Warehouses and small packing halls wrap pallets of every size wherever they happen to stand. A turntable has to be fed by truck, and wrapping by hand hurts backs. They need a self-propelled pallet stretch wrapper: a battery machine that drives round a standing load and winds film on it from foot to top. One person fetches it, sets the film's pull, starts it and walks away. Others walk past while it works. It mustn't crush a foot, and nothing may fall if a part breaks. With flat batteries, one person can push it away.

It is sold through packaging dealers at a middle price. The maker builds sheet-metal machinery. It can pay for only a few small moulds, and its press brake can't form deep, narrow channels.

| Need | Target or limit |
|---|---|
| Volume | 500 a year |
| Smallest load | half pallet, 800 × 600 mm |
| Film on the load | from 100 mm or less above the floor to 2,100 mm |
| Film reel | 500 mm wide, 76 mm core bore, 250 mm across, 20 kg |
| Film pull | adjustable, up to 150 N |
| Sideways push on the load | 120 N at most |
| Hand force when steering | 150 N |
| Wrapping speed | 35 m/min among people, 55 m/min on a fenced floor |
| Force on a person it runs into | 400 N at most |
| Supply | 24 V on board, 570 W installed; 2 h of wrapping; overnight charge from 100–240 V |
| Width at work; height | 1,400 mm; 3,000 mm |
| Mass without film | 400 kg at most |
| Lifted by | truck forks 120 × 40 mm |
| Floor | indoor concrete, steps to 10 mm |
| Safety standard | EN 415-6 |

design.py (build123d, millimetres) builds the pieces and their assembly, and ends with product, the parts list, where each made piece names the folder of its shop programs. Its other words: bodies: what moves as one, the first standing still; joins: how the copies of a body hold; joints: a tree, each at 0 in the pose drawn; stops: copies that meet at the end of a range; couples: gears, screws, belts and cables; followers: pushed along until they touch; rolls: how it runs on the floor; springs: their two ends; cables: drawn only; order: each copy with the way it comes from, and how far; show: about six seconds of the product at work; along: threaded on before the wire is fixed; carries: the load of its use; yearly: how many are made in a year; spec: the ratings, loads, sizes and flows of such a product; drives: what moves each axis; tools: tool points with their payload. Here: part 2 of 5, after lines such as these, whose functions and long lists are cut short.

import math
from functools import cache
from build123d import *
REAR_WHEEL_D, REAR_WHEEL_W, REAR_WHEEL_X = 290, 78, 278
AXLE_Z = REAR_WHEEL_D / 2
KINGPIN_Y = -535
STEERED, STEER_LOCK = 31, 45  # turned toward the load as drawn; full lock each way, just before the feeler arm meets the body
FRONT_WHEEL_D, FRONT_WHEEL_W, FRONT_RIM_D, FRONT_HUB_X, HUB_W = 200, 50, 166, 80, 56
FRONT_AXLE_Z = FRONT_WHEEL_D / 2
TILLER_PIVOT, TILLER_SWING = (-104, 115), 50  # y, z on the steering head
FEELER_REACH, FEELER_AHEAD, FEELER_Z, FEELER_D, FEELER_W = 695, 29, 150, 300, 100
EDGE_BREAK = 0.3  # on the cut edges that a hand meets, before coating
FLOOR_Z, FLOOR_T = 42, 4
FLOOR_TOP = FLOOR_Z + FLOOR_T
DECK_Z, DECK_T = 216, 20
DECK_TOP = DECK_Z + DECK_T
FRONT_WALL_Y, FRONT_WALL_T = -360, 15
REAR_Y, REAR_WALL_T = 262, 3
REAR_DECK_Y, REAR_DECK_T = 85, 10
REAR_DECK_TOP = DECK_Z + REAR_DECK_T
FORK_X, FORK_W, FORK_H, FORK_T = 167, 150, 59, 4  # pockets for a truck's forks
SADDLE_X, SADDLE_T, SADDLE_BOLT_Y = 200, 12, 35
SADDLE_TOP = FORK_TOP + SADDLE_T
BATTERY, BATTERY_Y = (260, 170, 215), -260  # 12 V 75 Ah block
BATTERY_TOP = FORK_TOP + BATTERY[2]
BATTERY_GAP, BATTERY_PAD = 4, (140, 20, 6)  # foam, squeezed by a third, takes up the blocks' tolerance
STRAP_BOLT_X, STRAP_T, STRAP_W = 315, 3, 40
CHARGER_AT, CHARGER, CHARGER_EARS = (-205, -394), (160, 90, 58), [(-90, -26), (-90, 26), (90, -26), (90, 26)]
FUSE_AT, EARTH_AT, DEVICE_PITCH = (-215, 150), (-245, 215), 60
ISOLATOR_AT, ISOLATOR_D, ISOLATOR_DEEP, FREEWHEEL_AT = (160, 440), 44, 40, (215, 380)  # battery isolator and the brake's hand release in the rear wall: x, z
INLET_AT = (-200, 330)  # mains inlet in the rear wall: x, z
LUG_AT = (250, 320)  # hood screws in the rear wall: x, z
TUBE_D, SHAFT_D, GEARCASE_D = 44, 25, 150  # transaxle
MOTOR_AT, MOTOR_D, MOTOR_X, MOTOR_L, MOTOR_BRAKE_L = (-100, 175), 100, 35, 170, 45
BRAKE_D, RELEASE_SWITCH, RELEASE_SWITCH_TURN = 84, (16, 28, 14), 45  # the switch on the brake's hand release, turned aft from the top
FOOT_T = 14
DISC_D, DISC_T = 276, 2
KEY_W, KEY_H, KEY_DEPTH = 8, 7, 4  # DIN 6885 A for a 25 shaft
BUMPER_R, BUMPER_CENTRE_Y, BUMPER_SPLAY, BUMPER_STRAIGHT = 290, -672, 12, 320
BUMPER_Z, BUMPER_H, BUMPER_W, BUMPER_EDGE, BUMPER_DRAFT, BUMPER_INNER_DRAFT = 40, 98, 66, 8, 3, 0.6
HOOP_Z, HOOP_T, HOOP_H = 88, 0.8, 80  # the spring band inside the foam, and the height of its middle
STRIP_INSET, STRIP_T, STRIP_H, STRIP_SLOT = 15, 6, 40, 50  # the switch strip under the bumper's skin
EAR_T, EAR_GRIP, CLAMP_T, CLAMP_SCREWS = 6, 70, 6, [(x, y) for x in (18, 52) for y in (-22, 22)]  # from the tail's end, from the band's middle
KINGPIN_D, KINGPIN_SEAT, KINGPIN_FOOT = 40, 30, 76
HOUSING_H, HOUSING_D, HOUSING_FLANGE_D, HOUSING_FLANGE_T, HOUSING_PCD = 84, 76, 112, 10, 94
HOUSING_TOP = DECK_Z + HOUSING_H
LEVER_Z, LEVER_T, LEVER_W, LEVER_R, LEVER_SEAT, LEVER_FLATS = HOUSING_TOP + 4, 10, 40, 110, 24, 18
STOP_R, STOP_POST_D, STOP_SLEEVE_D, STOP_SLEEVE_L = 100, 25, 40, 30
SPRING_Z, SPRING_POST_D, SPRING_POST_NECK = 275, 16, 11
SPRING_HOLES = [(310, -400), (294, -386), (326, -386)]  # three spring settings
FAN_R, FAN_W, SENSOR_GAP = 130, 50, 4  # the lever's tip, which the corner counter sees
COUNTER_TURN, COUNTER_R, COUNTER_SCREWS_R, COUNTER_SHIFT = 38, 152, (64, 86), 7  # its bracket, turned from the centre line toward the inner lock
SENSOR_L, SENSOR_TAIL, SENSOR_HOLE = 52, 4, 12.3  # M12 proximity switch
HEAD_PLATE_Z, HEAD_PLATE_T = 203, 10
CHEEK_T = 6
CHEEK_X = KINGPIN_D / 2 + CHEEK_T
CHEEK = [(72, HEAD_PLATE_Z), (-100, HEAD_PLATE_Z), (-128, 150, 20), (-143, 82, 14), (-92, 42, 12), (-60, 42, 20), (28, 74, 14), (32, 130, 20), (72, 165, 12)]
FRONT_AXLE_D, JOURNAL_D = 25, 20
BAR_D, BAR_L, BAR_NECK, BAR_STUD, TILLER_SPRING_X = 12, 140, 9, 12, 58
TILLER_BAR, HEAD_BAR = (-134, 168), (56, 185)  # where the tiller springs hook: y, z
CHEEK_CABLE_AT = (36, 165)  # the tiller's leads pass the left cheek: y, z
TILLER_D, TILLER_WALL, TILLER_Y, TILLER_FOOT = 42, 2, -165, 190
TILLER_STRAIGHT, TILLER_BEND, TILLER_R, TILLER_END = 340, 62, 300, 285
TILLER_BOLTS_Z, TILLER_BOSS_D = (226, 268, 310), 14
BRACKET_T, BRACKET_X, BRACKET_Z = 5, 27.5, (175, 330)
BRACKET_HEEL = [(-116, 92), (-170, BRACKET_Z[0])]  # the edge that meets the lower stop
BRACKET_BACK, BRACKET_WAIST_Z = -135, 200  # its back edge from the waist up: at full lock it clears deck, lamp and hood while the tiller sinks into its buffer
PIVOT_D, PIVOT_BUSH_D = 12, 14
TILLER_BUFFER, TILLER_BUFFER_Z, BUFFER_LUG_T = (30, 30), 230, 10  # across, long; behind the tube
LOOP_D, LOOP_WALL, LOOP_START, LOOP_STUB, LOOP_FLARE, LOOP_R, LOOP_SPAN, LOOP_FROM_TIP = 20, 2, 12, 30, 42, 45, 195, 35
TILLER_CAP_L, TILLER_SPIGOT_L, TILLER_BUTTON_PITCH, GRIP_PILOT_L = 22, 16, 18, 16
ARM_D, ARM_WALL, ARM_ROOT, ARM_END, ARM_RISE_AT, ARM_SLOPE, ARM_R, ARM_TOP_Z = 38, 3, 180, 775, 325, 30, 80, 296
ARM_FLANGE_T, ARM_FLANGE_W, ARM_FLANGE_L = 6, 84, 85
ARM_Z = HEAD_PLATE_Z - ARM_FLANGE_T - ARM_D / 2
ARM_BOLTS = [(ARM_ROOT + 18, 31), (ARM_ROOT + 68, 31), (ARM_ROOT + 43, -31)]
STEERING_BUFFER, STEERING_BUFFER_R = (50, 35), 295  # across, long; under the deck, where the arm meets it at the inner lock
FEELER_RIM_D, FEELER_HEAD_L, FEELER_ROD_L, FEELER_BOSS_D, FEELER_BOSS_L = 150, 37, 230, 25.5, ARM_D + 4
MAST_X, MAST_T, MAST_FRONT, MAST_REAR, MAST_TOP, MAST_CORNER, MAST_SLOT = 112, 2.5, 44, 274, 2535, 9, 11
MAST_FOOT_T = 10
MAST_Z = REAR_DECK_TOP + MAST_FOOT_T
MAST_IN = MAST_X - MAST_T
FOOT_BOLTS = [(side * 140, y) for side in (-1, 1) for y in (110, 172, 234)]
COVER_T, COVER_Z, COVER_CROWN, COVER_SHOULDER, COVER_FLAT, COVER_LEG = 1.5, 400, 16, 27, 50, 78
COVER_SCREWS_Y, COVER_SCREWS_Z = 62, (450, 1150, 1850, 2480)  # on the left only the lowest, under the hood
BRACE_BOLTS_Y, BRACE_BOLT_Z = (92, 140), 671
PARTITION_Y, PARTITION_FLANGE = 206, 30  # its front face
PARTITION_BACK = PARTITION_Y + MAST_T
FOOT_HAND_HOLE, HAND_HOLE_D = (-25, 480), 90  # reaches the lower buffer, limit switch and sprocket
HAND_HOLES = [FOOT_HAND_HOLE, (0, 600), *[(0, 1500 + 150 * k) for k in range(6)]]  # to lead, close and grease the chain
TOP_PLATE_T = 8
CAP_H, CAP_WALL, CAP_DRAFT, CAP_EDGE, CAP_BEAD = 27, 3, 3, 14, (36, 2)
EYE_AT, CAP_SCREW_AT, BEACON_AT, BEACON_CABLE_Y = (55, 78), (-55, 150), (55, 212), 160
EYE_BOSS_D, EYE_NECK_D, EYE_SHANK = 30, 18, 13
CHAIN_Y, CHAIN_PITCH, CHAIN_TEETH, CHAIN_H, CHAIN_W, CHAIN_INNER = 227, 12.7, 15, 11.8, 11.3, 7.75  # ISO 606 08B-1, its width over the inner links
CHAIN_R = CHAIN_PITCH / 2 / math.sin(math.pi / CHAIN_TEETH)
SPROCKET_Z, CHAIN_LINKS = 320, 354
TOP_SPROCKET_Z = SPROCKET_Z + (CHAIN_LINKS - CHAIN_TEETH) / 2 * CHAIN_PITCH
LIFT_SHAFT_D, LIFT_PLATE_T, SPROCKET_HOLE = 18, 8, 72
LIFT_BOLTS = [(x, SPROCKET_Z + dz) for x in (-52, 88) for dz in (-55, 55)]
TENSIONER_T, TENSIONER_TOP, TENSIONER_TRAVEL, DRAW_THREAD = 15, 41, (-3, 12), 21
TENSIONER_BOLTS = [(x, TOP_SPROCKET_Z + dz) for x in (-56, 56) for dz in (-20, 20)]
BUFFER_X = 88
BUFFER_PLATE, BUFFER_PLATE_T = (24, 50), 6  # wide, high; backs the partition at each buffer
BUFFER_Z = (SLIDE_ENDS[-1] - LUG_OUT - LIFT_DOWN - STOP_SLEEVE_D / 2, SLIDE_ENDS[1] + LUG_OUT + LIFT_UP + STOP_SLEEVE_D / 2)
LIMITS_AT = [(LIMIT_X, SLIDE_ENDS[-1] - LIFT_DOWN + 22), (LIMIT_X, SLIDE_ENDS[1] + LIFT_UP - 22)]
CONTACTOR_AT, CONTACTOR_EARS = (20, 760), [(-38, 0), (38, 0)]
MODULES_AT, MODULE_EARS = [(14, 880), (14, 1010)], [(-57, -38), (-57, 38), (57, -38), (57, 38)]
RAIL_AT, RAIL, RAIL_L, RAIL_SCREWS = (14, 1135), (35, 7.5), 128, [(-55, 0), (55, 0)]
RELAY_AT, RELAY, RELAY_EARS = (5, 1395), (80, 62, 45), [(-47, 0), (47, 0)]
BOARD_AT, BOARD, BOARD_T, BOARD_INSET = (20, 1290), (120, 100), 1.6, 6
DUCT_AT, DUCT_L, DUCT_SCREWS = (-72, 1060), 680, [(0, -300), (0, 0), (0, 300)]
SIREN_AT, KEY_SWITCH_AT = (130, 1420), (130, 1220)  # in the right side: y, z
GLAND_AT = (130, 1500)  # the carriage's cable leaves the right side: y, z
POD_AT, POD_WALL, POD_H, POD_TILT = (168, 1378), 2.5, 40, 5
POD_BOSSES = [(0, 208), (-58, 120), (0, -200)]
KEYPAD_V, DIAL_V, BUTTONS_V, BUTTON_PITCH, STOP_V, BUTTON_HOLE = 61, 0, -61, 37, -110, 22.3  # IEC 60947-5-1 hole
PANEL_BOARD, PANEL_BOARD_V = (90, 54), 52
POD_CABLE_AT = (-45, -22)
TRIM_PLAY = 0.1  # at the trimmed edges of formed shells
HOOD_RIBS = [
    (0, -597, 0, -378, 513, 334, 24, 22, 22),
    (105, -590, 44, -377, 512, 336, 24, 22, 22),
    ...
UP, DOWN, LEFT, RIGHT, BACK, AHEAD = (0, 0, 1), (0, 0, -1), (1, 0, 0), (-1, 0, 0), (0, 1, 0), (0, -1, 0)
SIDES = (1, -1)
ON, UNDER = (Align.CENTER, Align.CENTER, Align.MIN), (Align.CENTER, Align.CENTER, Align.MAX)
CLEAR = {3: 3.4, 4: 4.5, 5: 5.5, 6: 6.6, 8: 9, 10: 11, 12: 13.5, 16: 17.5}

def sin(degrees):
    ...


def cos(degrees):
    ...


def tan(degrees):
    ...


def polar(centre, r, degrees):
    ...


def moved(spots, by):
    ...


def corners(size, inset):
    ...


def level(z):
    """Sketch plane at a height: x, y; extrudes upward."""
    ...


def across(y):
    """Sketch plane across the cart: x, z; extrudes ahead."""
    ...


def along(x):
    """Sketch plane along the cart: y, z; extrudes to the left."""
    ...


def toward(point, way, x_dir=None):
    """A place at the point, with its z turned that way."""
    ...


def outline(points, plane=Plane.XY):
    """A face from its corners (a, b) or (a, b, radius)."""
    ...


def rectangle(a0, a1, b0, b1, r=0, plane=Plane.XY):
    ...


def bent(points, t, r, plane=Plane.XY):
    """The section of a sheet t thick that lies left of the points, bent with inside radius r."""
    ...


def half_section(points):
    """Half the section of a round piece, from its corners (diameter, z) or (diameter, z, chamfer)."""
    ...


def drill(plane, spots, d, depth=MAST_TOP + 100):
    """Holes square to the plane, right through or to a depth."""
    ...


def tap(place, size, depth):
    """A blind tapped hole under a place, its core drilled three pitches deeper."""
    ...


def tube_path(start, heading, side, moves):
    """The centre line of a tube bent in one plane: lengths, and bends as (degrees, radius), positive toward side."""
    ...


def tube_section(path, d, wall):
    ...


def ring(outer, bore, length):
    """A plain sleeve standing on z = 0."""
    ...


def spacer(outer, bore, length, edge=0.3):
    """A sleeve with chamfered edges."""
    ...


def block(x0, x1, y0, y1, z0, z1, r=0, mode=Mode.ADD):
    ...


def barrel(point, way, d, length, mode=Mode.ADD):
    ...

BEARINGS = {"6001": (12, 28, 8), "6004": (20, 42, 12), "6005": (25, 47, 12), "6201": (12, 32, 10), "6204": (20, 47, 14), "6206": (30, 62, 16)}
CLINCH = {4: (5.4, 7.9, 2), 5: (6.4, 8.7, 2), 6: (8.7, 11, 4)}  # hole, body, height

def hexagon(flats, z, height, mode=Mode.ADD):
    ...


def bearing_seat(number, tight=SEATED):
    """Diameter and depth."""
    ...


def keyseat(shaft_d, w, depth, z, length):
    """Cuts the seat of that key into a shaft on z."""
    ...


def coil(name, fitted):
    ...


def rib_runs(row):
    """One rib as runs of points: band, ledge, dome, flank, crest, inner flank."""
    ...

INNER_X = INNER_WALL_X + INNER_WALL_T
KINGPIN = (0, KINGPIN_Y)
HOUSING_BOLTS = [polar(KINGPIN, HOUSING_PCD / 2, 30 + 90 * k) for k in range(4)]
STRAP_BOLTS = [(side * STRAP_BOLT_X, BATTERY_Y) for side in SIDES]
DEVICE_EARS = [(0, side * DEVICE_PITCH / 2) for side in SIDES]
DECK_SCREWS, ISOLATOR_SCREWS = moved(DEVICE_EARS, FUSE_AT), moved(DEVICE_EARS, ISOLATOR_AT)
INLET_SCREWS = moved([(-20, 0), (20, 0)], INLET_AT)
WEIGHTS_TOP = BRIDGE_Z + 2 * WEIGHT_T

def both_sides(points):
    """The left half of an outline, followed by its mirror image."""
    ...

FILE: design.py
def make_rear_wall():
    """Closes the tail of the hood on both sides of the mast, and stays just inside its outline"""
    band, _, dome, flank, *_ = rib_runs(HOOD_RIBS[-2])
    edge = [(round(p.X) - 2, round(p.Z) - 1) for p in (band[1], dome[3], dome[6], dome[8], flank[1])]
    bay = MAST_X + 6
    half = [(INNER_X, FLOOR_Z), (INNER_X, DECK_Z), (edge[0][0] + 6, DECK_TOP, 10), *[(*p, r) for p, r in zip(edge, (60, 60, 40, 20, 10))], (bay, edge[-1][1] - 12, 5), (bay, REAR_DECK_TOP)]
    with BuildPart() as part:
        extrude(outline(both_sides(half), across(REAR_Y + REAR_WALL_T)), REAR_WALL_T)
        for side in SIDES:  # mouths of the fork pockets
            extrude(rectangle(side * FORK_X - FORK_W / 2 + FORK_T, side * FORK_X + FORK_W / 2 - FORK_T, FLOOR_TOP, FLOOR_TOP + FORK_H - FORK_T, FORK_T, Plane.XZ), -400, mode=Mode.SUBTRACT)
        extrude(rectangle(INLET_AT[0] - 14, INLET_AT[0] + 14, INLET_AT[1] - 10, INLET_AT[1] + 10, 2, Plane.XZ), -400, mode=Mode.SUBTRACT)
        drill(across(REAR_Y), INLET_SCREWS, 3)
        drill(across(REAR_Y), [ISOLATOR_AT], ISOLATOR_D + 1)
        drill(across(REAR_Y), ISOLATOR_SCREWS, 4)
        drill(across(REAR_Y), [FREEWHEEL_AT], BUTTON_HOLE)
        drill(across(REAR_Y), [(side * LUG_AT[0], LUG_AT[1]) for side in SIDES], CLEAR[6])
    return part.part


def make_battery_strap():
    top, shoulder = BATTERY_TOP + BATTERY_GAP, STRAP_BOLT_X - 32
    with BuildPart() as part:
        extrude(bent(both_sides([(-STRAP_BOLT_X - 15, DECK_TOP), (-shoulder, DECK_TOP), (-shoulder + 12, top)]), STRAP_T, STRAP_T, across(BATTERY_Y)), STRAP_W / 2, both=True)
        drill(Plane.XY, STRAP_BOLTS, CLEAR[8])
    return part.part


POLE_X, POLE_Y, POLE_H = 100, 58, 16


def battery():
    length, width, high = BATTERY
    with BuildPart() as part:
        block(-length / 2, length / 2, -width / 2, width / 2, 0, high, 8)
        for side in SIDES:  # M6 terminals with their boots
            barrel((side * POLE_X, POLE_Y, high), UP, 22, POLE_H)
    return part.part


def battery_pad():
    with BuildPart() as part:
        Box(*BATTERY_PAD, align=ON)
    return part.part


def cased(size, ears, screw_d, ear_t=3):
    """An electric unit in a case, on a mounting flange with holes."""
    wide, long = (max(size[k] / 2, max(abs(p[k]) for p in ears) + 6) for k in (0, 1))
    with BuildPart() as part:
        block(-size[0] / 2, size[0] / 2, -size[1] / 2, size[1] / 2, 0, size[2], 5)
        block(-wide, wide, -long, long, 0, ear_t, 5)
        drill(Plane.XY, ears, CLEAR[screw_d])
    return part.part


def charger():
    with BuildPart() as part:
        add(cased(CHARGER, CHARGER_EARS, 5))
        for k in range(-4, 5):  # cooling ribs
            block(-CHARGER[0] / 2, CHARGER[0] / 2, 10 * k - 2.5, 10 * k + 2.5, CHARGER[2] - 10, CHARGER[2], mode=Mode.SUBTRACT)
    return part.part


def battery_isolator():
    """Its flange on z = 0, its studs behind."""
    with BuildPart() as part:
        block(-25, 25, -DEVICE_PITCH / 2 - 7, DEVICE_PITCH / 2 + 7, 0, 3, 8)
        barrel((0, 0, -ISOLATOR_DEEP), UP, ISOLATOR_D, ISOLATOR_DEEP + 12)
        block(-5, 5, -20, 20, 12, 30, 4)
        drill(Plane.XY, DEVICE_EARS, CLEAR[4])
    return part.part


def earth_lug():
    with BuildPart() as part:
        block(-5, 14, -5, 5, 0, 1, 4)
        barrel((11, 0, 1), UP, 5, 9)
        drill(Plane.XY, [(0, 0)], 5.3)
    return part.part


def mains_inlet():
    """IEC 60320 C14, its flange on z = 0."""
    with BuildPart() as part:
        block(-25, 25, -11, 11, 0, 3, 5)
        block(-13.7, 13.7, -9.7, 9.7, -22, 0, 2)
        block(-12, 12, -8, 8, -14, 3, 2, Mode.SUBTRACT)
        drill(Plane.XY, [(-20, 0), (20, 0)], CLEAR[3])
    return part.part


# ================================================================ traction
WHEEL_KEY_L, WHEEL_KEY_Z, SHAFT_END = 50, 38, REAR_WHEEL_W - 0.2
TUBE_END = REAR_WHEEL_X - 8


def transaxle():
    """Gearcase with two spur stages and the differential, axle tubes and feet."""
    with BuildPart() as part:
        with BuildSketch(Plane.YZ):
            with Locations((0, AXLE_Z)):
                Circle(GEARCASE_D / 2)
            with Locations(MOTOR_AT):
                Circle(MOTOR_D / 2 + 3)
            add(outline([(0, AXLE_Z - 60), (10, AXLE_Z + 70), (MOTOR_AT[0], MOTOR_AT[1] + 50), (MOTOR_AT[0], MOTOR_AT[1] - 50)]))
        extrude(amount=MOTOR_X, both=True)
        barrel((-TUBE_END, 0, AXLE_Z), LEFT, TUBE_D, 2 * TUBE_END)
        barrel((-2 * MOTOR_X, 0, AXLE_Z), LEFT, 84, 4 * MOTOR_X)
        for side in SIDES:
            block(side * SADDLE_X - 20, side * SADDLE_X + 20, -48, 48, SADDLE_TOP, SADDLE_TOP + FOOT_T, 6)
            drill(level(SADDLE_TOP), [(side * SADDLE_X, s * SADDLE_BOLT_Y) for s in SIDES], CLEAR[10], 20)
            barrel((side * MOTOR_X, 0, AXLE_Z), (side, 0, 0), SHAFT_D + 0.1, TUBE_END, Mode.SUBTRACT)
    return part.part


def can(d, length):
    with BuildPart() as part:
        revolve(half_section([(0, 0), (d, 0), (d, 16), (d - 4, 16), (d - 4, length - 16), (d, length - 16), (d, length, 3), (0, length)]), Axis.Z)
    return part.part


def release_switch():
    """Sits on the brake, along z from z = 0; the hand release opens its contact before it lifts the disc."""
    long, wide, high = RELEASE_SWITCH
    with BuildPart() as part:
        block(BRAKE_D / 2 - 4, BRAKE_D / 2 + high, -wide / 2, wide / 2, 0, long, 2)
        barrel((0, 0, 0), UP, BRAKE_D, long, Mode.SUBTRACT)
    return part.part


def half_shaft():
    """z = 0 is the shoulder that the wheel sits against."""
    with BuildPart() as part:
        revolve(half_section([(0, MOTOR_X - REAR_WHEEL_X + 0.2), (SHAFT_D, MOTOR_X - REAR_WHEEL_X + 0.2), (SHAFT_D, -7.8), (34, -7.8), (34, 0), (SHAFT_D, 0), (SHAFT_D, SHAFT_END, 1), (0, SHAFT_END)]), Axis.Z)
        keyseat(SHAFT_D, KEY_W, KEY_DEPTH, WHEEL_KEY_Z, WHEEL_KEY_L)
        tap(Pos(0, 0, SHAFT_END), 10, 22)
    return part.part


def rear_wheel():
    """Solid ribbed tyre on a cast centre."""
    d, w = REAR_WHEEL_D, REAR_WHEEL_W
    with BuildPart() as part:
        tread = [p for z in (20, 39, 58) for p in ((d, z - 2), (d - 8, z - 2), (d - 8, z + 2), (d, z + 2))]
        revolve(half_section([(SHAFT_D, 0, 1), (60, 0), (60, 33), (200, 33), (200, 0), (d, 0, 6), *tread, (d, w, 6), (200, w), (200, 45), (60, 45), (60, w), (SHAFT_D, w)]), Axis.Z)
        block(0, SHAFT_D / 2 + KEY_H - KEY_DEPTH + 0.3, -KEY_W / 2, KEY_W / 2, 0, w, mode=Mode.SUBTRACT)
    return part.part


def make_wheel_disc():
    with BuildPart() as part:
        Cylinder(DISC_D / 2, DISC_T, align=ON)
        Hole(CLEAR[10] / 2)
    return part.part


# ================================================================ bumper
# A hoop of soft foam on a spring band, clamped at both tails. A push of 10 N anywhere on its face works the switch strip under its skin;
# the hoop then folds at under 350 N, for 219 mm at the nose and 147 mm at the deck's corners. Stepped on, it lies on the floor and springs back.
# The stop takes 8 mm to trip, 40 ms for relay and brake, and 2.6 m/s2 on the rear wheels: 120 mm from 40 m/min, 205 mm from 55 and 280 mm from 65.
# So the bumper guards up to 40 m/min, and the controller is locked to that; the panel's service code frees the speeds above it for a fenced floor only.
def bumper_point(inset, back):
    """A point of the left straight: set in from the foot, and back from where the round nose ends."""
    return polar(polar((0, BUMPER_CENTRE_Y), BUMPER_R - inset, -BUMPER_SPLAY), back, 90 - BUMPER_SPLAY)


def bumper_line(inset, z, straight=BUMPER_STRAIGHT):
    """The bumper's plan: a straight, the round nose and a straight."""
    (x, y), (tail, end) = bumper_point(inset, 0), bumper_point(inset, straight)
    nose = Edge.make_three_point_arc((x, y, z), (0, BUMPER_CENTRE_Y - BUMPER_R + inset, z), (-x, y, z))
    return Wire([Edge.make_line((tail, end, z), (x, y, z)), nose, Edge.make_line((-x, y, z), (-tail, end, z))])


def bumper_strip(outer, inner, z):
    """The face between two lines of the plan."""
    a, b = bumper_line(outer, z), bumper_line(inner, z)
    return Face(Wire([*a.edges(), *b.edges(), *[Edge.make_line(a @ t, b @ t) for t in (0, 1)]]))


def round_bumper(section, mode=Mode.ADD):
    """Sweeps a section (inset, height) along the plan, and on past the tails."""
    path = bumper_line(0, 0, BUMPER_STRAIGHT + 10)
    sweep(outline(section, Plane(path @ 0, x_dir=(-cos(BUMPER_SPLAY), sin(BUMPER_SPLAY), 0), z_dir=-(path % 0))), path, mode=mode)


def bumper_tail(side, z):
    """A place at the band's end, on the foam's side of it: x runs ahead along the band, z points inward."""
    x, y = bumper_point(BUMPER_W, BUMPER_STRAIGHT)
    return toward((side * x, y, z), (-side * cos(BUMPER_SPLAY), sin(BUMPER_SPLAY), 0), (-side * sin(BUMPER_SPLAY), -cos(BUMPER_SPLAY), 0))


@cache
def bumper_body():
    """The outside of the foam, standing on z = 0."""
    lean = BUMPER_H / 2 * tan(BUMPER_INNER_DRAFT)
    with BuildPart() as part:
        round_bumper([(0, 0), (BUMPER_H * tan(BUMPER_DRAFT), BUMPER_H, BUMPER_EDGE), (BUMPER_W - lean, BUMPER_H, BUMPER_EDGE), (BUMPER_W + lean, 0)])
        for side in SIDES:
            tail = Plane(bumper_tail(side, 0))
            end = Plane(tail.origin, z_dir=Vector(0, 0, tan(BUMPER_DRAFT)) - tail.x_dir)
            with Locations(end):
                Box(250, 250, 40, align=ON, mode=Mode.SUBTRACT)
    return part.part


def clamp_pockets():
    """The room for the clamp plates. Each runs on through the tail's end and inner face, and leans all round, so that the mould shuts on it at that angle."""
    high = HOOP_Z - BUMPER_Z + HOOP_H / 2 - 4
    lean = high * tan(BUMPER_DRAFT)
    back, front, deep, proud = -10, EAR_GRIP + lean, CLAMP_T + lean, 10
    with BuildPart() as part:
        for side in SIDES:
            pocket = [(back, proud), (back, -deep), (front, -deep), (front, proud)]
            spots = [tuple((bumper_tail(side, 0) * Pos(x, 0, z)).position)[:2] for x, z in pocket[::-side]]
            extrude(outline(spots), high, taper=BUMPER_DRAFT)
    return part.part


def make_bumper():
    """Integral-skin polyurethane foam, with a slot for the switch strip and pockets for the clamp plates, all open below."""
    mouth, root = STRIP_T / 2 + 0.5, STRIP_T / 2 - 0.5
    with BuildPart() as part:
        add(bumper_body())
        round_bumper([(STRIP_INSET - mouth, 0), (STRIP_INSET - root, STRIP_SLOT, 2), (STRIP_INSET + root, STRIP_SLOT, 2), (STRIP_INSET + mouth, 0)], Mode.SUBTRACT)
        add(clamp_pockets(), mode=Mode.SUBTRACT)
    return part.part


TAILS = [bumper_tail(side, HOOP_Z) for side in SIDES]


def make_bumper_band():
    """Spring strip with dressed edges."""
    with BuildPart() as part:
        extrude(bumper_strip(BUMPER_W, BUMPER_W + HOOP_T, HOOP_Z), HOOP_H / 2, both=True)
        rims = part.edges().group_by(Axis.Z)
        fillet([edge for edge in rims[0] + rims[-1] if edge.length > HOOP_H], EDGE_BREAK)
        for tail in TAILS:
            drill(Plane(tail), CLAMP_SCREWS, CLEAR[6], 5)
    return part.part


def switch_strip():
    with BuildPart() as part:
        extrude(bumper_strip(STRIP_INSET - STRIP_T / 2, STRIP_INSET + STRIP_T / 2, BUMPER_Z + STRIP_SLOT - 2), STRIP_H, dir=DOWN)
    return part.part


def make_clamp_plate():
    with BuildPart() as part:
        block(4, EAR_GRIP - 4, 6 - HOOP_H / 2, HOOP_H / 2 - 6, -CLAMP_T, 0, 6)
        drill(Plane.XY, CLAMP_SCREWS, 6)
    return part.part


def make_bumper_ear():
    """Stands square on the front wall, and is bent in to the line of the band."""
    knee, tip = (bumper_point(BUMPER_W + HOOP_T, BUMPER_STRAIGHT + run) for run in (10, -EAR_GRIP))
    with BuildPart() as part:
        extrude(bent([tip, knee, (knee[0], FRONT_WALL_Y)], EAR_T, EAR_T), HOOP_H / 2, both=True)
        drill(Plane(bumper_tail(1, 0)), CLAMP_SCREWS, CLEAR[6], 10)
    return part.part


# ================================================================ steering head
STEERING = Pos(*KINGPIN) * Rot(0, 0, -STEERED)
ARM = Rot(0, 0, 180 + FEELER_AHEAD)  # on the head: x runs out along the feeler arm
AXLE_END = FRONT_HUB_X + HUB_W


def make_kingpin_housing():
    seat, w = bearing_seat("6206")
    flange = DECK_T + HOUSING_FLANGE_T
    with BuildPart() as part:
        revolve(half_section([(seat, 0, 0.5), (HOUSING_D, 0, 1), (HOUSING_D, DECK_T), (HOUSING_FLANGE_D, DECK_T, 0.5), (HOUSING_FLANGE_D, flange, 0.5), (HOUSING_D, flange), (HOUSING_D, HOUSING_H, 1), (seat, HOUSING_H, 0.5),
                              (seat, HOUSING_H - w), (seat - 7, HOUSING_H - w), (seat - 7, w), (seat, w)]), Axis.Z)  # fmt: skip
        drill(Plane.XY, moved(HOUSING_BOLTS, (0, -KINGPIN_Y)), CLEAR[8])
    return part.part


KINGPIN_STEP, KINGPIN_TOP = LEVER_Z + LEVER_T - 0.5, LEVER_Z + LEVER_T + 25


def make_kingpin():
    with BuildPart() as part:
        revolve(half_section([(0, KINGPIN_FOOT), (KINGPIN_D, KINGPIN_FOOT, 1), (KINGPIN_D, DECK_Z, 0.5), (KINGPIN_SEAT, DECK_Z), (KINGPIN_SEAT, LEVER_Z - 0.5, 1), (LEVER_SEAT, LEVER_Z - 0.5), (LEVER_SEAT, KINGPIN_STEP, 0.5),
                              (16, KINGPIN_STEP), (16, KINGPIN_TOP, 1.5), (0, KINGPIN_TOP)]), Axis.Z)  # fmt: skip
        for side in SIDES:  # flats that drive the spring lever
            block(*sorted((side * LEVER_FLATS / 2, side * LEVER_SEAT)), -LEVER_SEAT, LEVER_SEAT, LEVER_Z - 0.5, KINGPIN_STEP, mode=Mode.SUBTRACT)
        drill(Plane.YZ, [(0, FRONT_AXLE_Z)], FRONT_AXLE_D + 0.2)
    return part.part


def make_kingpin_spacer():
    return spacer(39, KINGPIN_SEAT + 0.2, LEVER_Z - HOUSING_TOP)


def make_bearing_spacer():
    """Takes the nut's squeeze from one inner ring to the other, past the balls"""
    return spacer(39, KINGPIN_SEAT + 0.2, HOUSING_H - 2 * BEARINGS["6206"][2])


def make_spring_lever():
    """Its tip is a fan about the kingpin. The corner counter sees it from 27 degrees of inward steer to the lock:
    round a pallet the head passes 30 degrees at each corner, and falls back under 26 along each side."""
    half = LEVER_W / 2
    with BuildPart() as part:
        extrude(outline(both_sides([(half, -half - 4, half), (half, LEVER_R + 2, 10), (FAN_W / 2, FAN_R - 8, 10), (FAN_W / 2, FAN_R + 5)]), level(LEVER_Z)), LEVER_T)
        barrel((0, 0, LEVER_Z), UP, 2 * FAN_R, LEVER_T, Mode.INTERSECT)
        with BuildSketch(level(LEVER_Z)):
            Circle(LEVER_SEAT / 2 + 0.1)
            Rectangle(LEVER_FLATS + 0.2, 2 * LEVER_SEAT, mode=Mode.INTERSECT)
        extrude(amount=LEVER_T, mode=Mode.SUBTRACT)
        drill(Plane.XY, [(0, LEVER_R)], 10.2)
    return part.part


def post(length, stud, groove):
    """A pin on an M10 stud, with two spanner flats; the steering spring hooks into its groove."""
    d = SPRING_POST_D
    neck = [(d, groove - 2.5), (SPRING_POST_NECK, groove - 2.5), (SPRING_POST_NECK, groove + 2.5), (d, groove + 2.5)]
    with BuildPart() as part:
        revolve(half_section([(0, -stud), (10, -stud, 1), (10, -3), (7.6, -3), (7.6, 0), (d, 0), *neck, (d, length, 1), (0, length)]), Axis.Z)
        for side in SIDES:
            block(*sorted((side * 6.5, side * d)), -d, d, length - 8, length, mode=Mode.SUBTRACT)
    return part.part


STOP_POST_L = LEVER_Z + LEVER_T + 14 - DECK_Z
BUFFER_POST_L, BUFFER_FLATS, POST_STUD, LEVER_STUD = STOP_SLEEVE_L + 10, 22, 15, LEVER_T + 14


def make_anchor_post():
    return post(SPRING_Z - DECK_TOP + 28, POST_STUD, SPRING_Z - DECK_TOP)


def make_lever_post():
    return post(LEVER_Z - SPRING_Z + 28, LEVER_STUD, LEVER_Z - SPRING_Z)


def make_stop_post():
    """Stands through the deck, welded on both sides."""
    with BuildPart() as part:
        Cylinder(STOP_POST_D / 2, STOP_POST_L, align=ON)
    return part.part


def make_buffer_post():
    """A spanner holds it by the flats beyond its sleeve."""
    with BuildPart() as part:
        revolve(half_section([(0, 0), (STOP_POST_D, 0, 0.5), (STOP_POST_D, BUFFER_POST_L, 1), (0, BUFFER_POST_L)]), Axis.Z)
        for side in SIDES:
            block(*sorted((side * BUFFER_FLATS / 2, side * STOP_POST_D)), -STOP_POST_D, STOP_POST_D, BUFFER_POST_L - 8, BUFFER_POST_L, mode=Mode.SUBTRACT)
        tap(toward((0, 0, 0), DOWN), 8, 18)
    return part.part


def make_stop_sleeve():
    return ring(STOP_SLEEVE_D, STOP_POST_D - 0.5, STOP_SLEEVE_L)


def hooked(a, b, neck_d):
    """Where the hooks of a tension spring bear on two posts: on the far sides of their necks."""
    way = (Vector(b) - Vector(a)).normalized() * (neck_d / 2)
    return Vector(a) - way, Vector(b) + way


def between(ends):
    return toward(ends[0], ends[1] - ends[0])


def on(place, *point):
    """Where a point of a placed frame lies in the product."""
    return (place * Pos(*point)).position


STEERING_SPRING = hooked((*SPRING_HOLES[0], SPRING_Z), on(STEERING, 0, LEVER_R, SPRING_Z), SPRING_POST_NECK)
TILLER_SPRINGS = [hooked(on(STEERING, side * TILLER_SPRING_X, *HEAD_BAR), on(STEERING, side * TILLER_SPRING_X, *TILLER_BAR), BAR_NECK) for side in SIDES]


def make_steering_spring():
    return coil("Steering spring", (STEERING_SPRING[1] - STEERING_SPRING[0]).length)


def make_tiller_spring():
    return coil("Tiller spring", math.dist(HEAD_BAR, TILLER_BAR) + BAR_NECK)


SENSOR_Z, ANGLE_T = LEVER_Z + LEVER_T / 2, 3


def make_sensor_bracket():
    """Hangs behind the weights; its slots move the switching point by 3 degrees each way, for very small or very long loads."""
    half = CLEAR[5] / 2
    with BuildPart() as part:
        extrude(bent([(COUNTER_SCREWS_R[0] - 10, WEIGHTS_TOP), (COUNTER_R, WEIGHTS_TOP), (COUNTER_R, SENSOR_Z - 12)], ANGLE_T, ANGLE_T, Plane.YZ), 16, both=True)
        for r in COUNTER_SCREWS_R:
            block(-COUNTER_SHIFT - half, COUNTER_SHIFT + half, r - half, r + half, WEIGHTS_TOP, WEIGHTS_TOP + ANGLE_T, half, Mode.SUBTRACT)
        drill(across(COUNTER_R), [(0, SENSOR_Z)], SENSOR_HOLE)
    return part.part


def barrel_sensor(d, length):
    """Threaded along its whole length; it looks along +z from z = 0."""
    with BuildPart() as part:
        revolve(half_section([(0, -length - SENSOR_TAIL), (d - 4, -length - SENSOR_TAIL), (d - 4, -length), (d, -length), (d, 0, 0.5), (0, 0)]), Axis.Z)
    return part.part


BUFFER_LUG_Y = TILLER_Y + TILLER_D / 2 + TILLER_BUFFER[1]


def make_head_plate():
    """Top of the steering head: its nose carries the tiller's buffer, its ear the feeler arm."""
    nose, half, x = BUFFER_LUG_Y + BUFFER_LUG_T, ARM_FLANGE_W / 2, CHEEK_X

    def ear(out, aside, *r):
        return *tuple(on(ARM, out, aside, 0))[:2], *r

    end = ARM_ROOT + ARM_FLANGE_L
    with BuildPart() as part:
        extrude(outline([(x, 72, 6), (-x, 72, 6), ear(15, -half, 10), ear(end, -half, 10), ear(end, half, 10), ear(50, half), (-x, -100), (-18, nose, 3), (18, nose, 3), (x, -100)], level(HEAD_PLATE_Z)), HEAD_PLATE_T)
        drill(Plane.XY, [(0, 0)], KINGPIN_D + 0.3)
        drill(Plane.XY, [ear(*spot) for spot in ARM_BOLTS], 8)
    return part.part


def make_buffer_lug():
    half = TILLER_BUFFER[0] / 2
    with BuildPart() as part:
        top = TILLER_BUFFER_Z + half
        extrude(outline([(-half, HEAD_PLATE_Z), (half, HEAD_PLATE_Z), (half, top, half), (-half, top, half)], across(BUFFER_LUG_Y + BUFFER_LUG_T)), BUFFER_LUG_T)
        drill(Plane.XZ, [(0, TILLER_BUFFER_Z)], 8)
    return part.part


def rubber_buffer(d, length, stud):
    """Its stud points to -z."""
    with BuildPart() as part:
        revolve(half_section([(0, -BUFFER_LUG_T), (stud, -BUFFER_LUG_T, stud / 10), (stud, 0), (d, 0), (d, length, 2), (0, length)]), Axis.Z)
    return part.part


def tiller_buffer():
    """Let go from right down, the tiller comes up with 7 J; the rubber takes them in 10 mm, at 1.5 kN."""
    return rubber_buffer(*TILLER_BUFFER, 8)


def lower_stop():
    """Where the pin stands that the bracket's heel meets with the tiller right down."""
    a, b = (Vector(*p).sub(Vector(*TILLER_PIVOT)).rotate(Axis.Z, TILLER_SWING) for p in BRACKET_HEEL)
    way = (b - a).normalized()
    spot = Vector(*TILLER_PIVOT) + a + way * 36 + Vector(-way.Y, way.X) * (BAR_D / 2)
    return spot.X, spot.Y


def make_cheek():
    with BuildPart() as part:
        extrude(outline(CHEEK, Plane.YZ), CHEEK_T)
        drill(Plane.YZ, [(0, FRONT_AXLE_Z)], FRONT_AXLE_D + 0.2)
        drill(Plane.YZ, [TILLER_PIVOT], PIVOT_BUSH_D)
        drill(Plane.YZ, [HEAD_BAR, lower_stop()], BAR_D + 0.3)
        drill(Plane.YZ, [CHEEK_CABLE_AT], 20)
    return part.part

def make_front_axle():
    end, d = AXLE_END - 0.5, FRONT_AXLE_D
    with BuildPart() as part:
        revolve(half_section([(0, -end), (JOURNAL_D, -end, 0.7), (JOURNAL_D, -FRONT_HUB_X), (d, -FRONT_HUB_X), (d, FRONT_HUB_X), (JOURNAL_D, FRONT_HUB_X), (JOURNAL_D, end, 0.7), (0, end)]), Axis.Z)
        for side in SIDES:
            tap(toward((0, 0, side * end), (0, 0, side)), 8, 18)
    return part.part


def make_spring_bar():
    """A washer and a nut at each end keep the hooks on."""
    end, groove = BAR_L / 2, TILLER_SPRING_X
    half = [(BAR_D, groove - 2.2), (BAR_NECK, groove - 2.2), (BAR_NECK, groove + 2.2), (BAR_D, groove + 2.2), (BAR_D, end, 0.5), (6.2, end), (6.2, end + 3), (8, end + 3), (8, end + BAR_STUD, 0.8), (0, end + BAR_STUD)]
    with BuildPart() as part:
        revolve(half_section([*[(d, -z, *edge) for d, z, *edge in half[::-1]], *half]), Axis.Z)
    return part.part


def make_stop_pin():
    with BuildPart() as part:
        Cylinder(BAR_D / 2, 2 * (BRACKET_X + BRACKET_T + 3))
    return part.part


def hub_bore():
    """Seats for two 6204 bearings, for the half section of a wheel."""
    seat, w = bearing_seat("6204")
    return [(seat, HUB_W, 0.5), (seat, HUB_W - w), (seat - 7, HUB_W - w), (seat - 7, w), (seat, w), (seat, 0, 0.5)]


def front_wheel():
    a, b = (HUB_W - FRONT_WHEEL_W) / 2, (HUB_W + FRONT_WHEEL_W) / 2
    with BuildPart() as part:
        revolve(half_section([(62, 0), (66, 16), (128, 18), (140, a), (FRONT_RIM_D, a), (FRONT_RIM_D, b), (140, b), (128, HUB_W - 18), (66, HUB_W - 16), (62, HUB_W), *hub_bore()]), Axis.Z)
    return part.part


def front_tyre():
    a, b = (HUB_W - FRONT_WHEEL_W) / 2 + 2, (HUB_W + FRONT_WHEEL_W) / 2 - 2
    with BuildPart() as part:
        revolve(outline([(FRONT_RIM_D / 2, a), (FRONT_WHEEL_D / 2, a, 9), (FRONT_WHEEL_D / 2, b, 9), (FRONT_RIM_D / 2, b)], Plane.XZ), Axis.Z)
    return part.part


def make_wheel_spacer():
    return spacer(27, JOURNAL_D + 0.2, HUB_W - 2 * BEARINGS["6204"][2])


AXLE_CAP_T = 5


def make_axle_cap():
    """At a wheel, its step bears on the inner ring alone."""
    with BuildPart() as part:
        revolve(half_section([(CLEAR[8], 0), (27, 0), (27, 1.5), (44, 1.5), (44, AXLE_CAP_T, 1), (CLEAR[8], AXLE_CAP_T)]), Axis.Z)
    return part.part


# ================================================================ tiller
TILLER_MOVES = [TILLER_STRAIGHT, (TILLER_BEND, TILLER_R), TILLER_END]
TILLER_PATH = tube_path((0, TILLER_Y, TILLER_FOOT), UP, BACK, TILLER_MOVES)
TILLER_TIP = toward(TILLER_PATH @ 1, TILLER_PATH % 1, LEFT)
GRIP_SCREW = TILLER_TIP * toward((0, TILLER_D / 2, -TILLER_SPIGOT_L / 2), BACK)  # on the underside
LOOP_HOLES = (-LOOP_FROM_TIP - LOOP_SPAN, -LOOP_FROM_TIP)
LOOP_SLANT = (LOOP_SPAN - 2 * LOOP_R) / sin(LOOP_FLARE)
LOOP_MOVES = [LOOP_STUB, (LOOP_FLARE, LOOP_R), LOOP_SLANT, (180 - LOOP_FLARE, LOOP_R), LOOP_STUB + LOOP_SLANT * cos(LOOP_FLARE)]
LOOP_PATH = tube_path((LOOP_START, 0, LOOP_HOLES[0]), LEFT, UP, LOOP_MOVES)
BRACKET_OUT = BRACKET_X + BRACKET_T
BRACKET_FRONT = TILLER_Y - TILLER_D / 2 - BRACKET_T


def make_bracket_side():
    """The tiller's bracket is three plates, since a U so deep can't be bent"""
    low, high = BRACKET_Z
    side = [(BRACKET_FRONT, high), (BRACKET_FRONT, low), BRACKET_HEEL[1], (*BRACKET_HEEL[0], 14), (-86, 96, 14), (-79, 125, 20), (BRACKET_BACK, BRACKET_WAIST_Z, 20), (BRACKET_BACK, high, 10)]
    with BuildPart() as part:
        extrude(outline(side, Plane.YZ), BRACKET_T)
        drill(Plane.YZ, [TILLER_PIVOT], PIVOT_D + 0.2)
        drill(Plane.YZ, [TILLER_BAR], BAR_D + 0.3)
    return part.part


def make_bracket_front():
    with BuildPart() as part:
        block(-BRACKET_X, BRACKET_X, BRACKET_FRONT, BRACKET_FRONT + BRACKET_T, *BRACKET_Z)
        drill(Plane.XZ, [(0, z) for z in TILLER_BOLTS_Z], CLEAR[8])
    return part.part


PIVOT_GRIP = 2 * BRACKET_OUT


def tiller_pivot():
    """ISO 7379 shoulder screw."""
    with BuildPart() as part:
        revolve(half_section([(0, 9), (18, 9, 1), (18, 0), (PIVOT_D - 0.03, 0), (PIVOT_D - 0.03, -PIVOT_GRIP, 0.5), (10, -PIVOT_GRIP), (10, -PIVOT_GRIP - 16, 1), (0, -PIVOT_GRIP - 16)]), Axis.Z)
        hexagon(6, 4, 5, Mode.SUBTRACT)
    return part.part


def make_tiller():
    with BuildPart() as part:
        sweep(tube_section(TILLER_PATH, TILLER_D, TILLER_WALL), TILLER_PATH)
        drill(across(TILLER_Y), [(0, z) for z in TILLER_BOLTS_Z], TILLER_BOSS_D + 0.2, TILLER_D)
        drill(Plane(GRIP_SCREW), [(0, 0)], CLEAR[4], 2 * TILLER_WALL)
        for z in LOOP_HOLES:
            barrel(on(TILLER_TIP, -TILLER_D, 0, z), LEFT, LOOP_D + 0.2, 2 * TILLER_D, Mode.SUBTRACT)
    return part.part


def make_tiller_boss():
    """Welded through the tube, so that the bolts draw on solid steel"""
    with BuildPart() as part:
        revolve(half_section([(0, -TILLER_D), (TILLER_BOSS_D, -TILLER_D, 0.5), (TILLER_BOSS_D, 0, 0.5), (0, 0)]), Axis.Z)
        tap(Location(), 8, 18)
    return part.part


def make_handle_loop():
    with BuildPart() as part:
        sweep(tube_section(LOOP_PATH, LOOP_D, LOOP_WALL), LOOP_PATH)
    return part.part


TILLER_BUTTONS = [(side * TILLER_BUTTON_PITCH / 2, 0) for side in SIDES]


def make_tiller_cap():
    """Carries the forward and reverse buttons."""
    spigot = TILLER_D - 2 * TILLER_WALL - 0.3
    with BuildPart() as part:
        revolve(half_section([(0, TILLER_CAP_L), (TILLER_D, TILLER_CAP_L, 2), (TILLER_D, 0), (spigot, 0), (spigot, -TILLER_SPIGOT_L, 1), (0, -TILLER_SPIGOT_L)]), Axis.Z)
        drill(Plane.XY, TILLER_BUTTONS, 11)
        drill(level(TILLER_CAP_L), TILLER_BUTTONS, 12, TILLER_CAP_L)
        pilot = half_section([(0, 0), (3.3, 0), (3.3, GRIP_PILOT_L), (0, GRIP_PILOT_L + 1)])
        add(toward((0, TILLER_D / 2, -TILLER_SPIGOT_L / 2), AHEAD) * Solid.revolve(pilot, 360, Axis.Z), mode=Mode.SUBTRACT)
    return part.part


def panel_device(thread, behind, head):
    """A button or lamp: its threaded body under z = 0, its head (diameter, z) above."""
    with BuildPart() as part:
        revolve(half_section([(0, -behind), (thread, -behind, 1), (thread, 0), *head, (0, head[-1][1])]), Axis.Z)
    return part.part


# ================================================================ feeler
ARM_LIFT = ARM_TOP_Z - ARM_Z
ARM_SLANT = (ARM_LIFT - 2 * ARM_R * (1 - cos(ARM_SLOPE))) / sin(ARM_SLOPE)
ARM_MOVES = [ARM_RISE_AT - ARM_ROOT, (ARM_SLOPE, ARM_R), ARM_SLANT, (-ARM_SLOPE, ARM_R), ARM_END - ARM_RISE_AT - 2 * ARM_R * sin(ARM_SLOPE) - ARM_SLANT * cos(ARM_SLOPE)]
ARM_PATH = tube_path((ARM_ROOT, 0, ARM_Z), LEFT, UP, ARM_MOVES)
FEELER = STEERING * ARM * Pos(FEELER_REACH, 0, 0)
FEELER_HUB_TOP = FEELER_Z + HUB_W / 2


def make_feeler_arm():
    with BuildPart() as part:
        sweep(tube_section(ARM_PATH, ARM_D, ARM_WALL), ARM_PATH)
        drill(level(ARM_TOP_Z), [(FEELER_REACH, 0)], FEELER_BOSS_D, ARM_D)
    return part.part


def make_feeler_boss():
    """Welded through the arm; the two nuts clamp the feeler's rod to its ends"""
    return spacer(FEELER_BOSS_D - 0.2, 16.5, FEELER_BOSS_L)


def make_arm_flange():
    with BuildPart() as part:
        block(ARM_ROOT, ARM_ROOT + ARM_FLANGE_L, -ARM_FLANGE_W / 2, ARM_FLANGE_W / 2, HEAD_PLATE_Z - ARM_FLANGE_T, HEAD_PLATE_Z, 10)
        drill(Plane.XY, ARM_BOLTS, CLEAR[8])
    return part.part


ARM_AT_LOCK = Pos(*KINGPIN) * Rot(0, 0, -STEER_LOCK) * ARM
STEERING_BUFFER_SEAT = ARM_AT_LOCK * toward((STEERING_BUFFER_R, -ARM_D / 2 - STEERING_BUFFER[1], ARM_Z), BACK, RIGHT)  # z points at the arm, y up


def make_steering_lug():
    """Hangs under the front deck, ahead of the right gusset"""
    half, top = STEERING_BUFFER[0] / 2, DECK_Z - ARM_Z
    with BuildPart() as part:
        extrude(outline([(-half, top), (-half, -half, half), (half, -half, half), (half, top)], level(-BUFFER_LUG_T)), BUFFER_LUG_T)
        drill(Plane.XY, [(0, 0)], 10)
    return part.part


def steering_buffer():
    """Catches the feeler arm when the tiller is let go and the spring throws the head to its inner lock."""
    return rubber_buffer(*STEERING_BUFFER, 10)


def tube_plug(d, bore):
    with BuildPart() as part:
        revolve(half_section([(0, 4), (d, 4, 1.5), (d, 0), (bore, 0), (bore, -12, 1), (bore - 5, -12), (bore - 5, 0), (0, 0)]), Axis.Z)
    return part.part


def make_feeler_axle():
    """Hangs on the threaded rod; z = 0 is the top of the hub."""
    with BuildPart() as part:
        revolve(half_section([(0, 0.5 - HUB_W), (JOURNAL_D, 0.5 - HUB_W, 0.7), (JOURNAL_D, 0), (27, 0), (27, FEELER_HEAD_L, 1), (0, FEELER_HEAD_L)]), Axis.Z)
        tap(toward((0, 0, 0.5 - HUB_W), DOWN), 8, 18)
        tap(Pos(0, 0, FEELER_HEAD_L), 16, 22)
    return part.part


def feeler_rim():
    d, a, b = FEELER_RIM_D, HUB_W / 2 - 40, HUB_W / 2 + 40
    with BuildPart() as part:
        revolve(half_section([(58, 0), (58, 24), (d - 26, 24), (d - 14, a), (d, a), (d, b), (d - 14, b), (d - 26, HUB_W - 24), (58, HUB_W - 24), (58, HUB_W), *hub_bore()]), Axis.Z)
        for k in range(8):  # spokes
            spoke = outline([(28, 0), (d / 2 - 4, a + 4), (d / 2 - 4, b - 4), (28, HUB_W)], Plane.XZ.rotated((0, 0, 45 * k)))
            extrude(spoke, 2, both=True)
    return part.part


def feeler_tyre():
    """Pneumatic tyre with a ribbed tread."""
    r, bead, w, mid = FEELER_D / 2, FEELER_RIM_D / 2, FEELER_W / 2, HUB_W / 2
    with BuildPart() as part:
        revolve(outline([(bead, mid - w + 12), (bead + 22, mid - w, 25), (r, mid - w, 36), (r, mid + w, 36), (bead + 22, mid + w, 25), (bead, mid + w - 12)], Plane.XZ), Axis.Z)
        for z, depth in ((-33, 9), (-12, 4), (12, 4), (33, 9)):
            revolve(rectangle(r - depth, r + 1, mid + z - 1.5, mid + z + 1.5, plane=Plane.XZ), Axis.Z, mode=Mode.SUBTRACT)
    return part.part


# ================================================================ mast
POD = Location(Plane((MAST_X, *POD_AT), x_dir=BACK, z_dir=LEFT))
PANEL_BOARD_HOLES = moved(corners(PANEL_BOARD, 5), (0, PANEL_BOARD_V))
BOARD_HOLES = corners(BOARD, BOARD_INSET)
BRACE_BOLTS = [(y, BRACE_BOLT_Z) for y in BRACE_BOLTS_Y]
GEAR_SCREWS = [*moved(CONTACTOR_EARS, CONTACTOR_AT), *moved(RELAY_EARS, RELAY_AT), *[spot for at in MODULES_AT for spot in moved(MODULE_EARS, at)]]
RAIL_AND_DUCT_SCREWS = moved(RAIL_SCREWS, RAIL_AT) + moved(DUCT_SCREWS, DUCT_AT)
BUFFERS = [(BUFFER_X, BUFFER_Z[1]), (-BUFFER_X, BUFFER_Z[0])]
LIFT_FACE = PARTITION_Y - LIFT_PLATE_T


def mast_side():
    """The left half of the column, with its rear flange."""
    with BuildPart() as part:
        extrude(bent([(MAST_X, MAST_FRONT), (MAST_X, MAST_REAR), (MAST_SLOT / 2, MAST_REAR)], MAST_T, MAST_CORNER, level(MAST_Z)), MAST_TOP - MAST_Z)
        drill(along(MAST_X), BRACE_BOLTS, CLEAR[8], 10)
        drill(along(MAST_X), [(COVER_SCREWS_Y, COVER_SCREWS_Z[0])], CLEAR[4], 10)
    return part.part


def make_left_mast_side():
    with BuildPart() as part:
        add(mast_side())
        drill(along(MAST_X), moved(POD_BOSSES, POD_AT), CLEAR[4], 10)
        drill(along(MAST_X), moved(PANEL_BOARD_HOLES, POD_AT), 4.2, 10)
        drill(along(MAST_X), moved([POD_CABLE_AT], POD_AT), 22, 10)
    return part.part


def make_right_mast_side():
    with BuildPart() as part:
        add(mast_side())
        mirror(about=Plane.YZ, mode=Mode.REPLACE)
        drill(along(-MAST_X), [(COVER_SCREWS_Y, z) for z in COVER_SCREWS_Z[1:]], CLEAR[4], 10)
        drill(along(-MAST_X), [GLAND_AT], 16.3, 10)
        drill(along(-MAST_X), [SIREN_AT, KEY_SWITCH_AT], BUTTON_HOLE, 10)
        drill(along(-MAST_X), moved(POD_BOSSES, POD_AT), 11, 10)  # a driver reaches the pod's screws
    return part.part


def make_partition():
    """Parts the lift's room from the electrics, and is the front rail of the slide. It is welded between the sides against a mandrel of the track's size, 63 x 219;
    the slide leaves 3 mm of the depth and 2 mm of the width for what the weldment is out."""
    front = PARTITION_BACK - PARTITION_FLANGE
    with BuildPart() as part:
        extrude(bent([(MAST_IN, front), (MAST_IN, PARTITION_BACK), (-MAST_IN, PARTITION_BACK), (-MAST_IN, front)], MAST_T, MAST_T, level(MAST_Z)), MAST_TOP - MAST_Z)
        face = across(PARTITION_Y)
        drill(face, [(0, SPROCKET_Z)], SPROCKET_HOLE, 10)
        drill(face, HAND_HOLES, HAND_HOLE_D, 10)
        drill(face, LIFT_BOLTS, CLEAR[10], 10)
        drill(face, BUFFERS, CLEAR[8], 10)
        drill(face, LIMITS_AT, SENSOR_HOLE, 10)
        drill(face, TENSIONER_BOLTS, CLINCH[6][0], 10)
        drill(face, moved(BOARD_HOLES, BOARD_AT), 4.2, 10)
        drill(face, GEAR_SCREWS + RAIL_AND_DUCT_SCREWS, CLINCH[4][0], 10)
        extrude(rectangle(-SPROCKET_HOLE / 2, SPROCKET_HOLE / 2, TOP_SPROCKET_Z - 44, TOP_SPROCKET_Z + 44, SPROCKET_HOLE / 2, face), 10, both=True, mode=Mode.SUBTRACT)
    return part.part


def make_mast_foot():
    wing, bay = FOOT_BOLTS[-1][0] + 22, MAST_X + 4
    with BuildPart() as part:
        extrude(outline(both_sides([(bay, MAST_FRONT - 4, 5), (wing, REAR_DECK_Y, 10), (wing, REAR_Y - 4, 8), (bay, REAR_Y - 4), (bay, MAST_REAR + 4, 5)]), level(REAR_DECK_TOP)), MAST_FOOT_T)
        block(-90, 90, 62, PARTITION_Y - 12, REAR_DECK_TOP, MAST_Z, 15, Mode.SUBTRACT)
        drill(Plane.XY, FOOT_BOLTS, CLEAR[10])
    return part.part


DRAW_AT = (0, PARTITION_Y - TENSIONER_T / 2)


def make_mast_top():
    back = PARTITION_Y
    with BuildPart() as part:
        half = [(MAST_IN - 4, MAST_FRONT), (MAST_IN - 4, COVER_LEG + 4), (MAST_IN, COVER_LEG + 4), (MAST_IN, back - PARTITION_FLANGE), (MAST_IN - 8, back - PARTITION_FLANGE), (MAST_IN - 8, back)]
        extrude(outline(both_sides(half), level(MAST_TOP - TOP_PLATE_T)), TOP_PLATE_T)
        drill(Plane.XY, [CAP_SCREW_AT], 8)
        drill(Plane.XY, [EYE_AT], EYE_NECK_D + 0.3)
        drill(Plane.XY, [DRAW_AT], CLEAR[8])
        drill(Plane.XY, [(BEACON_AT[0], BEACON_CABLE_Y)], 20)
    return part.part


def make_lift_plate():
    (x0, z0), (x1, z1) = LIFT_BOLTS[0], LIFT_BOLTS[-1]
    with BuildPart() as part:
        extrude(rectangle(x0 - 12, x1 + 12, z0 - 12, z1 + 12, 8, across(PARTITION_Y)), LIFT_PLATE_T)
        drill(Plane.XZ, [(0, SPROCKET_Z)], SPROCKET_HOLE)
        drill(Plane.XZ, LIFT_BOLTS, 8)
    return part.part


def make_buffer_plate():
    """Welded to the partition along its inner edge and both ends, it spreads the moment of a buffer's post."""
    with BuildPart() as part:
        with BuildSketch():
            RectangleRounded(*BUFFER_PLATE, 3)
        extrude(amount=BUFFER_PLATE_T)
        drill(Plane.XY, [(0, 0)], CLEAR[8])
    return part.part


def make_mast_brace():
    """Ties the two sides across the open front."""
    low, high = BRACE_BOLT_Z - 24, BRACE_BOLT_Z + 14
    with BuildPart() as part:
        extrude(bent([(-MAST_IN, high), (-MAST_IN, low), (MAST_IN, low), (MAST_IN, high)], 3, 3, across(BRACE_BOLTS_Y[1] + 12)), BRACE_BOLTS_Y[1] - BRACE_BOLTS_Y[0] + 24)
        drill(Plane.YZ, BRACE_BOLTS, CLEAR[8])
    return part.part


def make_mast_cover():
    with BuildPart() as part:
        extrude(bent(both_sides([(-MAST_IN, COVER_LEG), (-MAST_IN, COVER_SHOULDER), (-COVER_FLAT, COVER_CROWN)]), COVER_T, 10, level(COVER_Z)), MAST_TOP - COVER_Z)
        drill(along(MAST_IN), [(COVER_SCREWS_Y, COVER_SCREWS_Z[0])], 3.3, 10)
        drill(along(-MAST_IN), [(COVER_SCREWS_Y, z) for z in COVER_SCREWS_Z], 3.3, 10)
    return part.part


@cache
def cap_body(inset=0):
    """The mast's cap as a solid that runs on under its rim."""
    cut = inset - 10 * tan(CAP_DRAFT)
    half = [(COVER_FLAT, COVER_CROWN + cut, 60 - cut), (MAST_X - cut, COVER_SHOULDER + cut, 18 - cut), (MAST_X - cut, MAST_REAR - cut, 18 - cut)]
    with BuildPart() as part:
        extrude(outline(both_sides(half), level(-10)), CAP_H + 10 - inset, taper=CAP_DRAFT)
        fillet(part.edges().group_by(Axis.Z)[-1], CAP_EDGE - inset)
        half = CAP_BEAD[0] / 2 - inset * tan(7.5)  # a bead stiffens its top
        extrude(rectangle(-half, half, 70 - half, 230 + half, half, level(CAP_H - inset)), CAP_BEAD[1], taper=75)
    return part.part


def make_mast_cap():
    with BuildPart() as part:
        add(cap_body())
        add(cap_body(CAP_WALL), mode=Mode.SUBTRACT)
        split(bisect_by=Plane.XY)
        drill(Plane.XY, [CAP_SCREW_AT], CLEAR[8])
        drill(Plane.XY, [EYE_AT], EYE_NECK_D + 0.5)
        drill(Plane.XY, [BEACON_AT], BUTTON_HOLE)
    return part.part


def make_cap_spacer():
    return spacer(20, CLEAR[8], TRIM_PLAY + CAP_H - CAP_WALL)


EYE_SEAT = TRIM_PLAY + CAP_H + 0.2


def make_eye_boss():
    """Welded into the top plate; its neck stands through the cap, so that the eye is tightened on steel."""
    shoulder = TRIM_PLAY + CAP_H - CAP_WALL
    with BuildPart() as part:
        revolve(half_section([(0, -TOP_PLATE_T), (EYE_NECK_D, -TOP_PLATE_T, 1), (EYE_NECK_D, 0), (EYE_BOSS_D, 0, 0.5), (EYE_BOSS_D, shoulder, 0.5), (EYE_NECK_D, shoulder), (EYE_NECK_D, EYE_SEAT, 0.3), (0, EYE_SEAT)]), Axis.Z)
        tap(Pos(0, 0, EYE_SEAT), 8, EYE_SHANK + 3)
    return part.part


def eye_bolt():
    """DIN 580, 140 kg: it lifts the mast alone; the whole machine is lifted by its fork pockets."""
    with BuildPart() as part:
        revolve(half_section([(0, -EYE_SHANK), (8, -EYE_SHANK, 0.8), (8, 0), (20, 0), (16, 7), (0, 7)]), Axis.Z)
        with Locations(toward((0, 0, 18), (1, -1, 0))):
            Torus(14, 4)
    return part.part


def beacon():
    with BuildPart() as part:
        revolve(outline([(0, -16), (11, -16), (11, 0), (35, 0), (35, 14), (33, 14), (32, 76, 30), (0, 76)], Plane.XZ), Axis.Z)
    return part.part


# ================================================================ lift
LIFT_FLANGE_T, GEARBOX_D, LIFT_MOTOR_AT = 8, 78, (40, 50)  # the worm's axis: aside, ahead of the flange
TOOTH_W, SPROCKET_HUB_L, LIFT_KEY = 7.2, 16, (6, 6, 20)
SPROCKET_TIP_R = CHAIN_R + 2.6
LINK_PINS = [(0, side * CHAIN_PITCH / 2) for side in SIDES]


def lift_gearbox():
    """Worm gearbox, size 40; z is its output, z = 0 its flange, y is up."""
    (x0, z0), (x1, z1) = LIFT_BOLTS[0], LIFT_BOLTS[-1]
    with BuildPart() as part:
        block(x0 - 10, x1 + 10, z0 - SPROCKET_Z - 10, z1 - SPROCKET_Z + 10, 0, LIFT_FLANGE_T, 10)
        block(-42, 76, -50, 50, LIFT_FLANGE_T, LIFT_FLANGE_T + GEARBOX_D, 14)
        barrel((LIFT_MOTOR_AT[0], 50, LIFT_MOTOR_AT[1]), BACK, 66, 26)
        drill(Plane.XY, moved(LIFT_BOLTS, (0, -SPROCKET_Z)), CLEAR[8])
        drill(Plane.XY, [(0, 0)], LIFT_SHAFT_D + 0.1, 70)
    return part.part


def lift_shaft():
    """z = 0 is the chain's plane, +z is ahead."""
    with BuildPart() as part:
        revolve(half_section([(0, -TOOTH_W / 2 - 3), (LIFT_SHAFT_D, -TOOTH_W / 2 - 3, 1), (LIFT_SHAFT_D, CHAIN_Y - LIFT_FACE + 69.8), (0, CHAIN_Y - LIFT_FACE + 69.8)]), Axis.Z)
        keyseat(LIFT_SHAFT_D, LIFT_KEY[0], 3.5, 8, LIFT_KEY[2])
    return part.part


def sprocket_teeth():
    Cylinder(SPROCKET_TIP_R, TOOTH_W)
    for k in range(CHAIN_TEETH):
        extrude(Rot(0, 0, 360 * k / CHAIN_TEETH) * outline([(CHAIN_R + 6, -8), (CHAIN_R + 6, 8), (CHAIN_R - 10.5, 0, 4.3)]), TOOTH_W, both=True, mode=Mode.SUBTRACT)
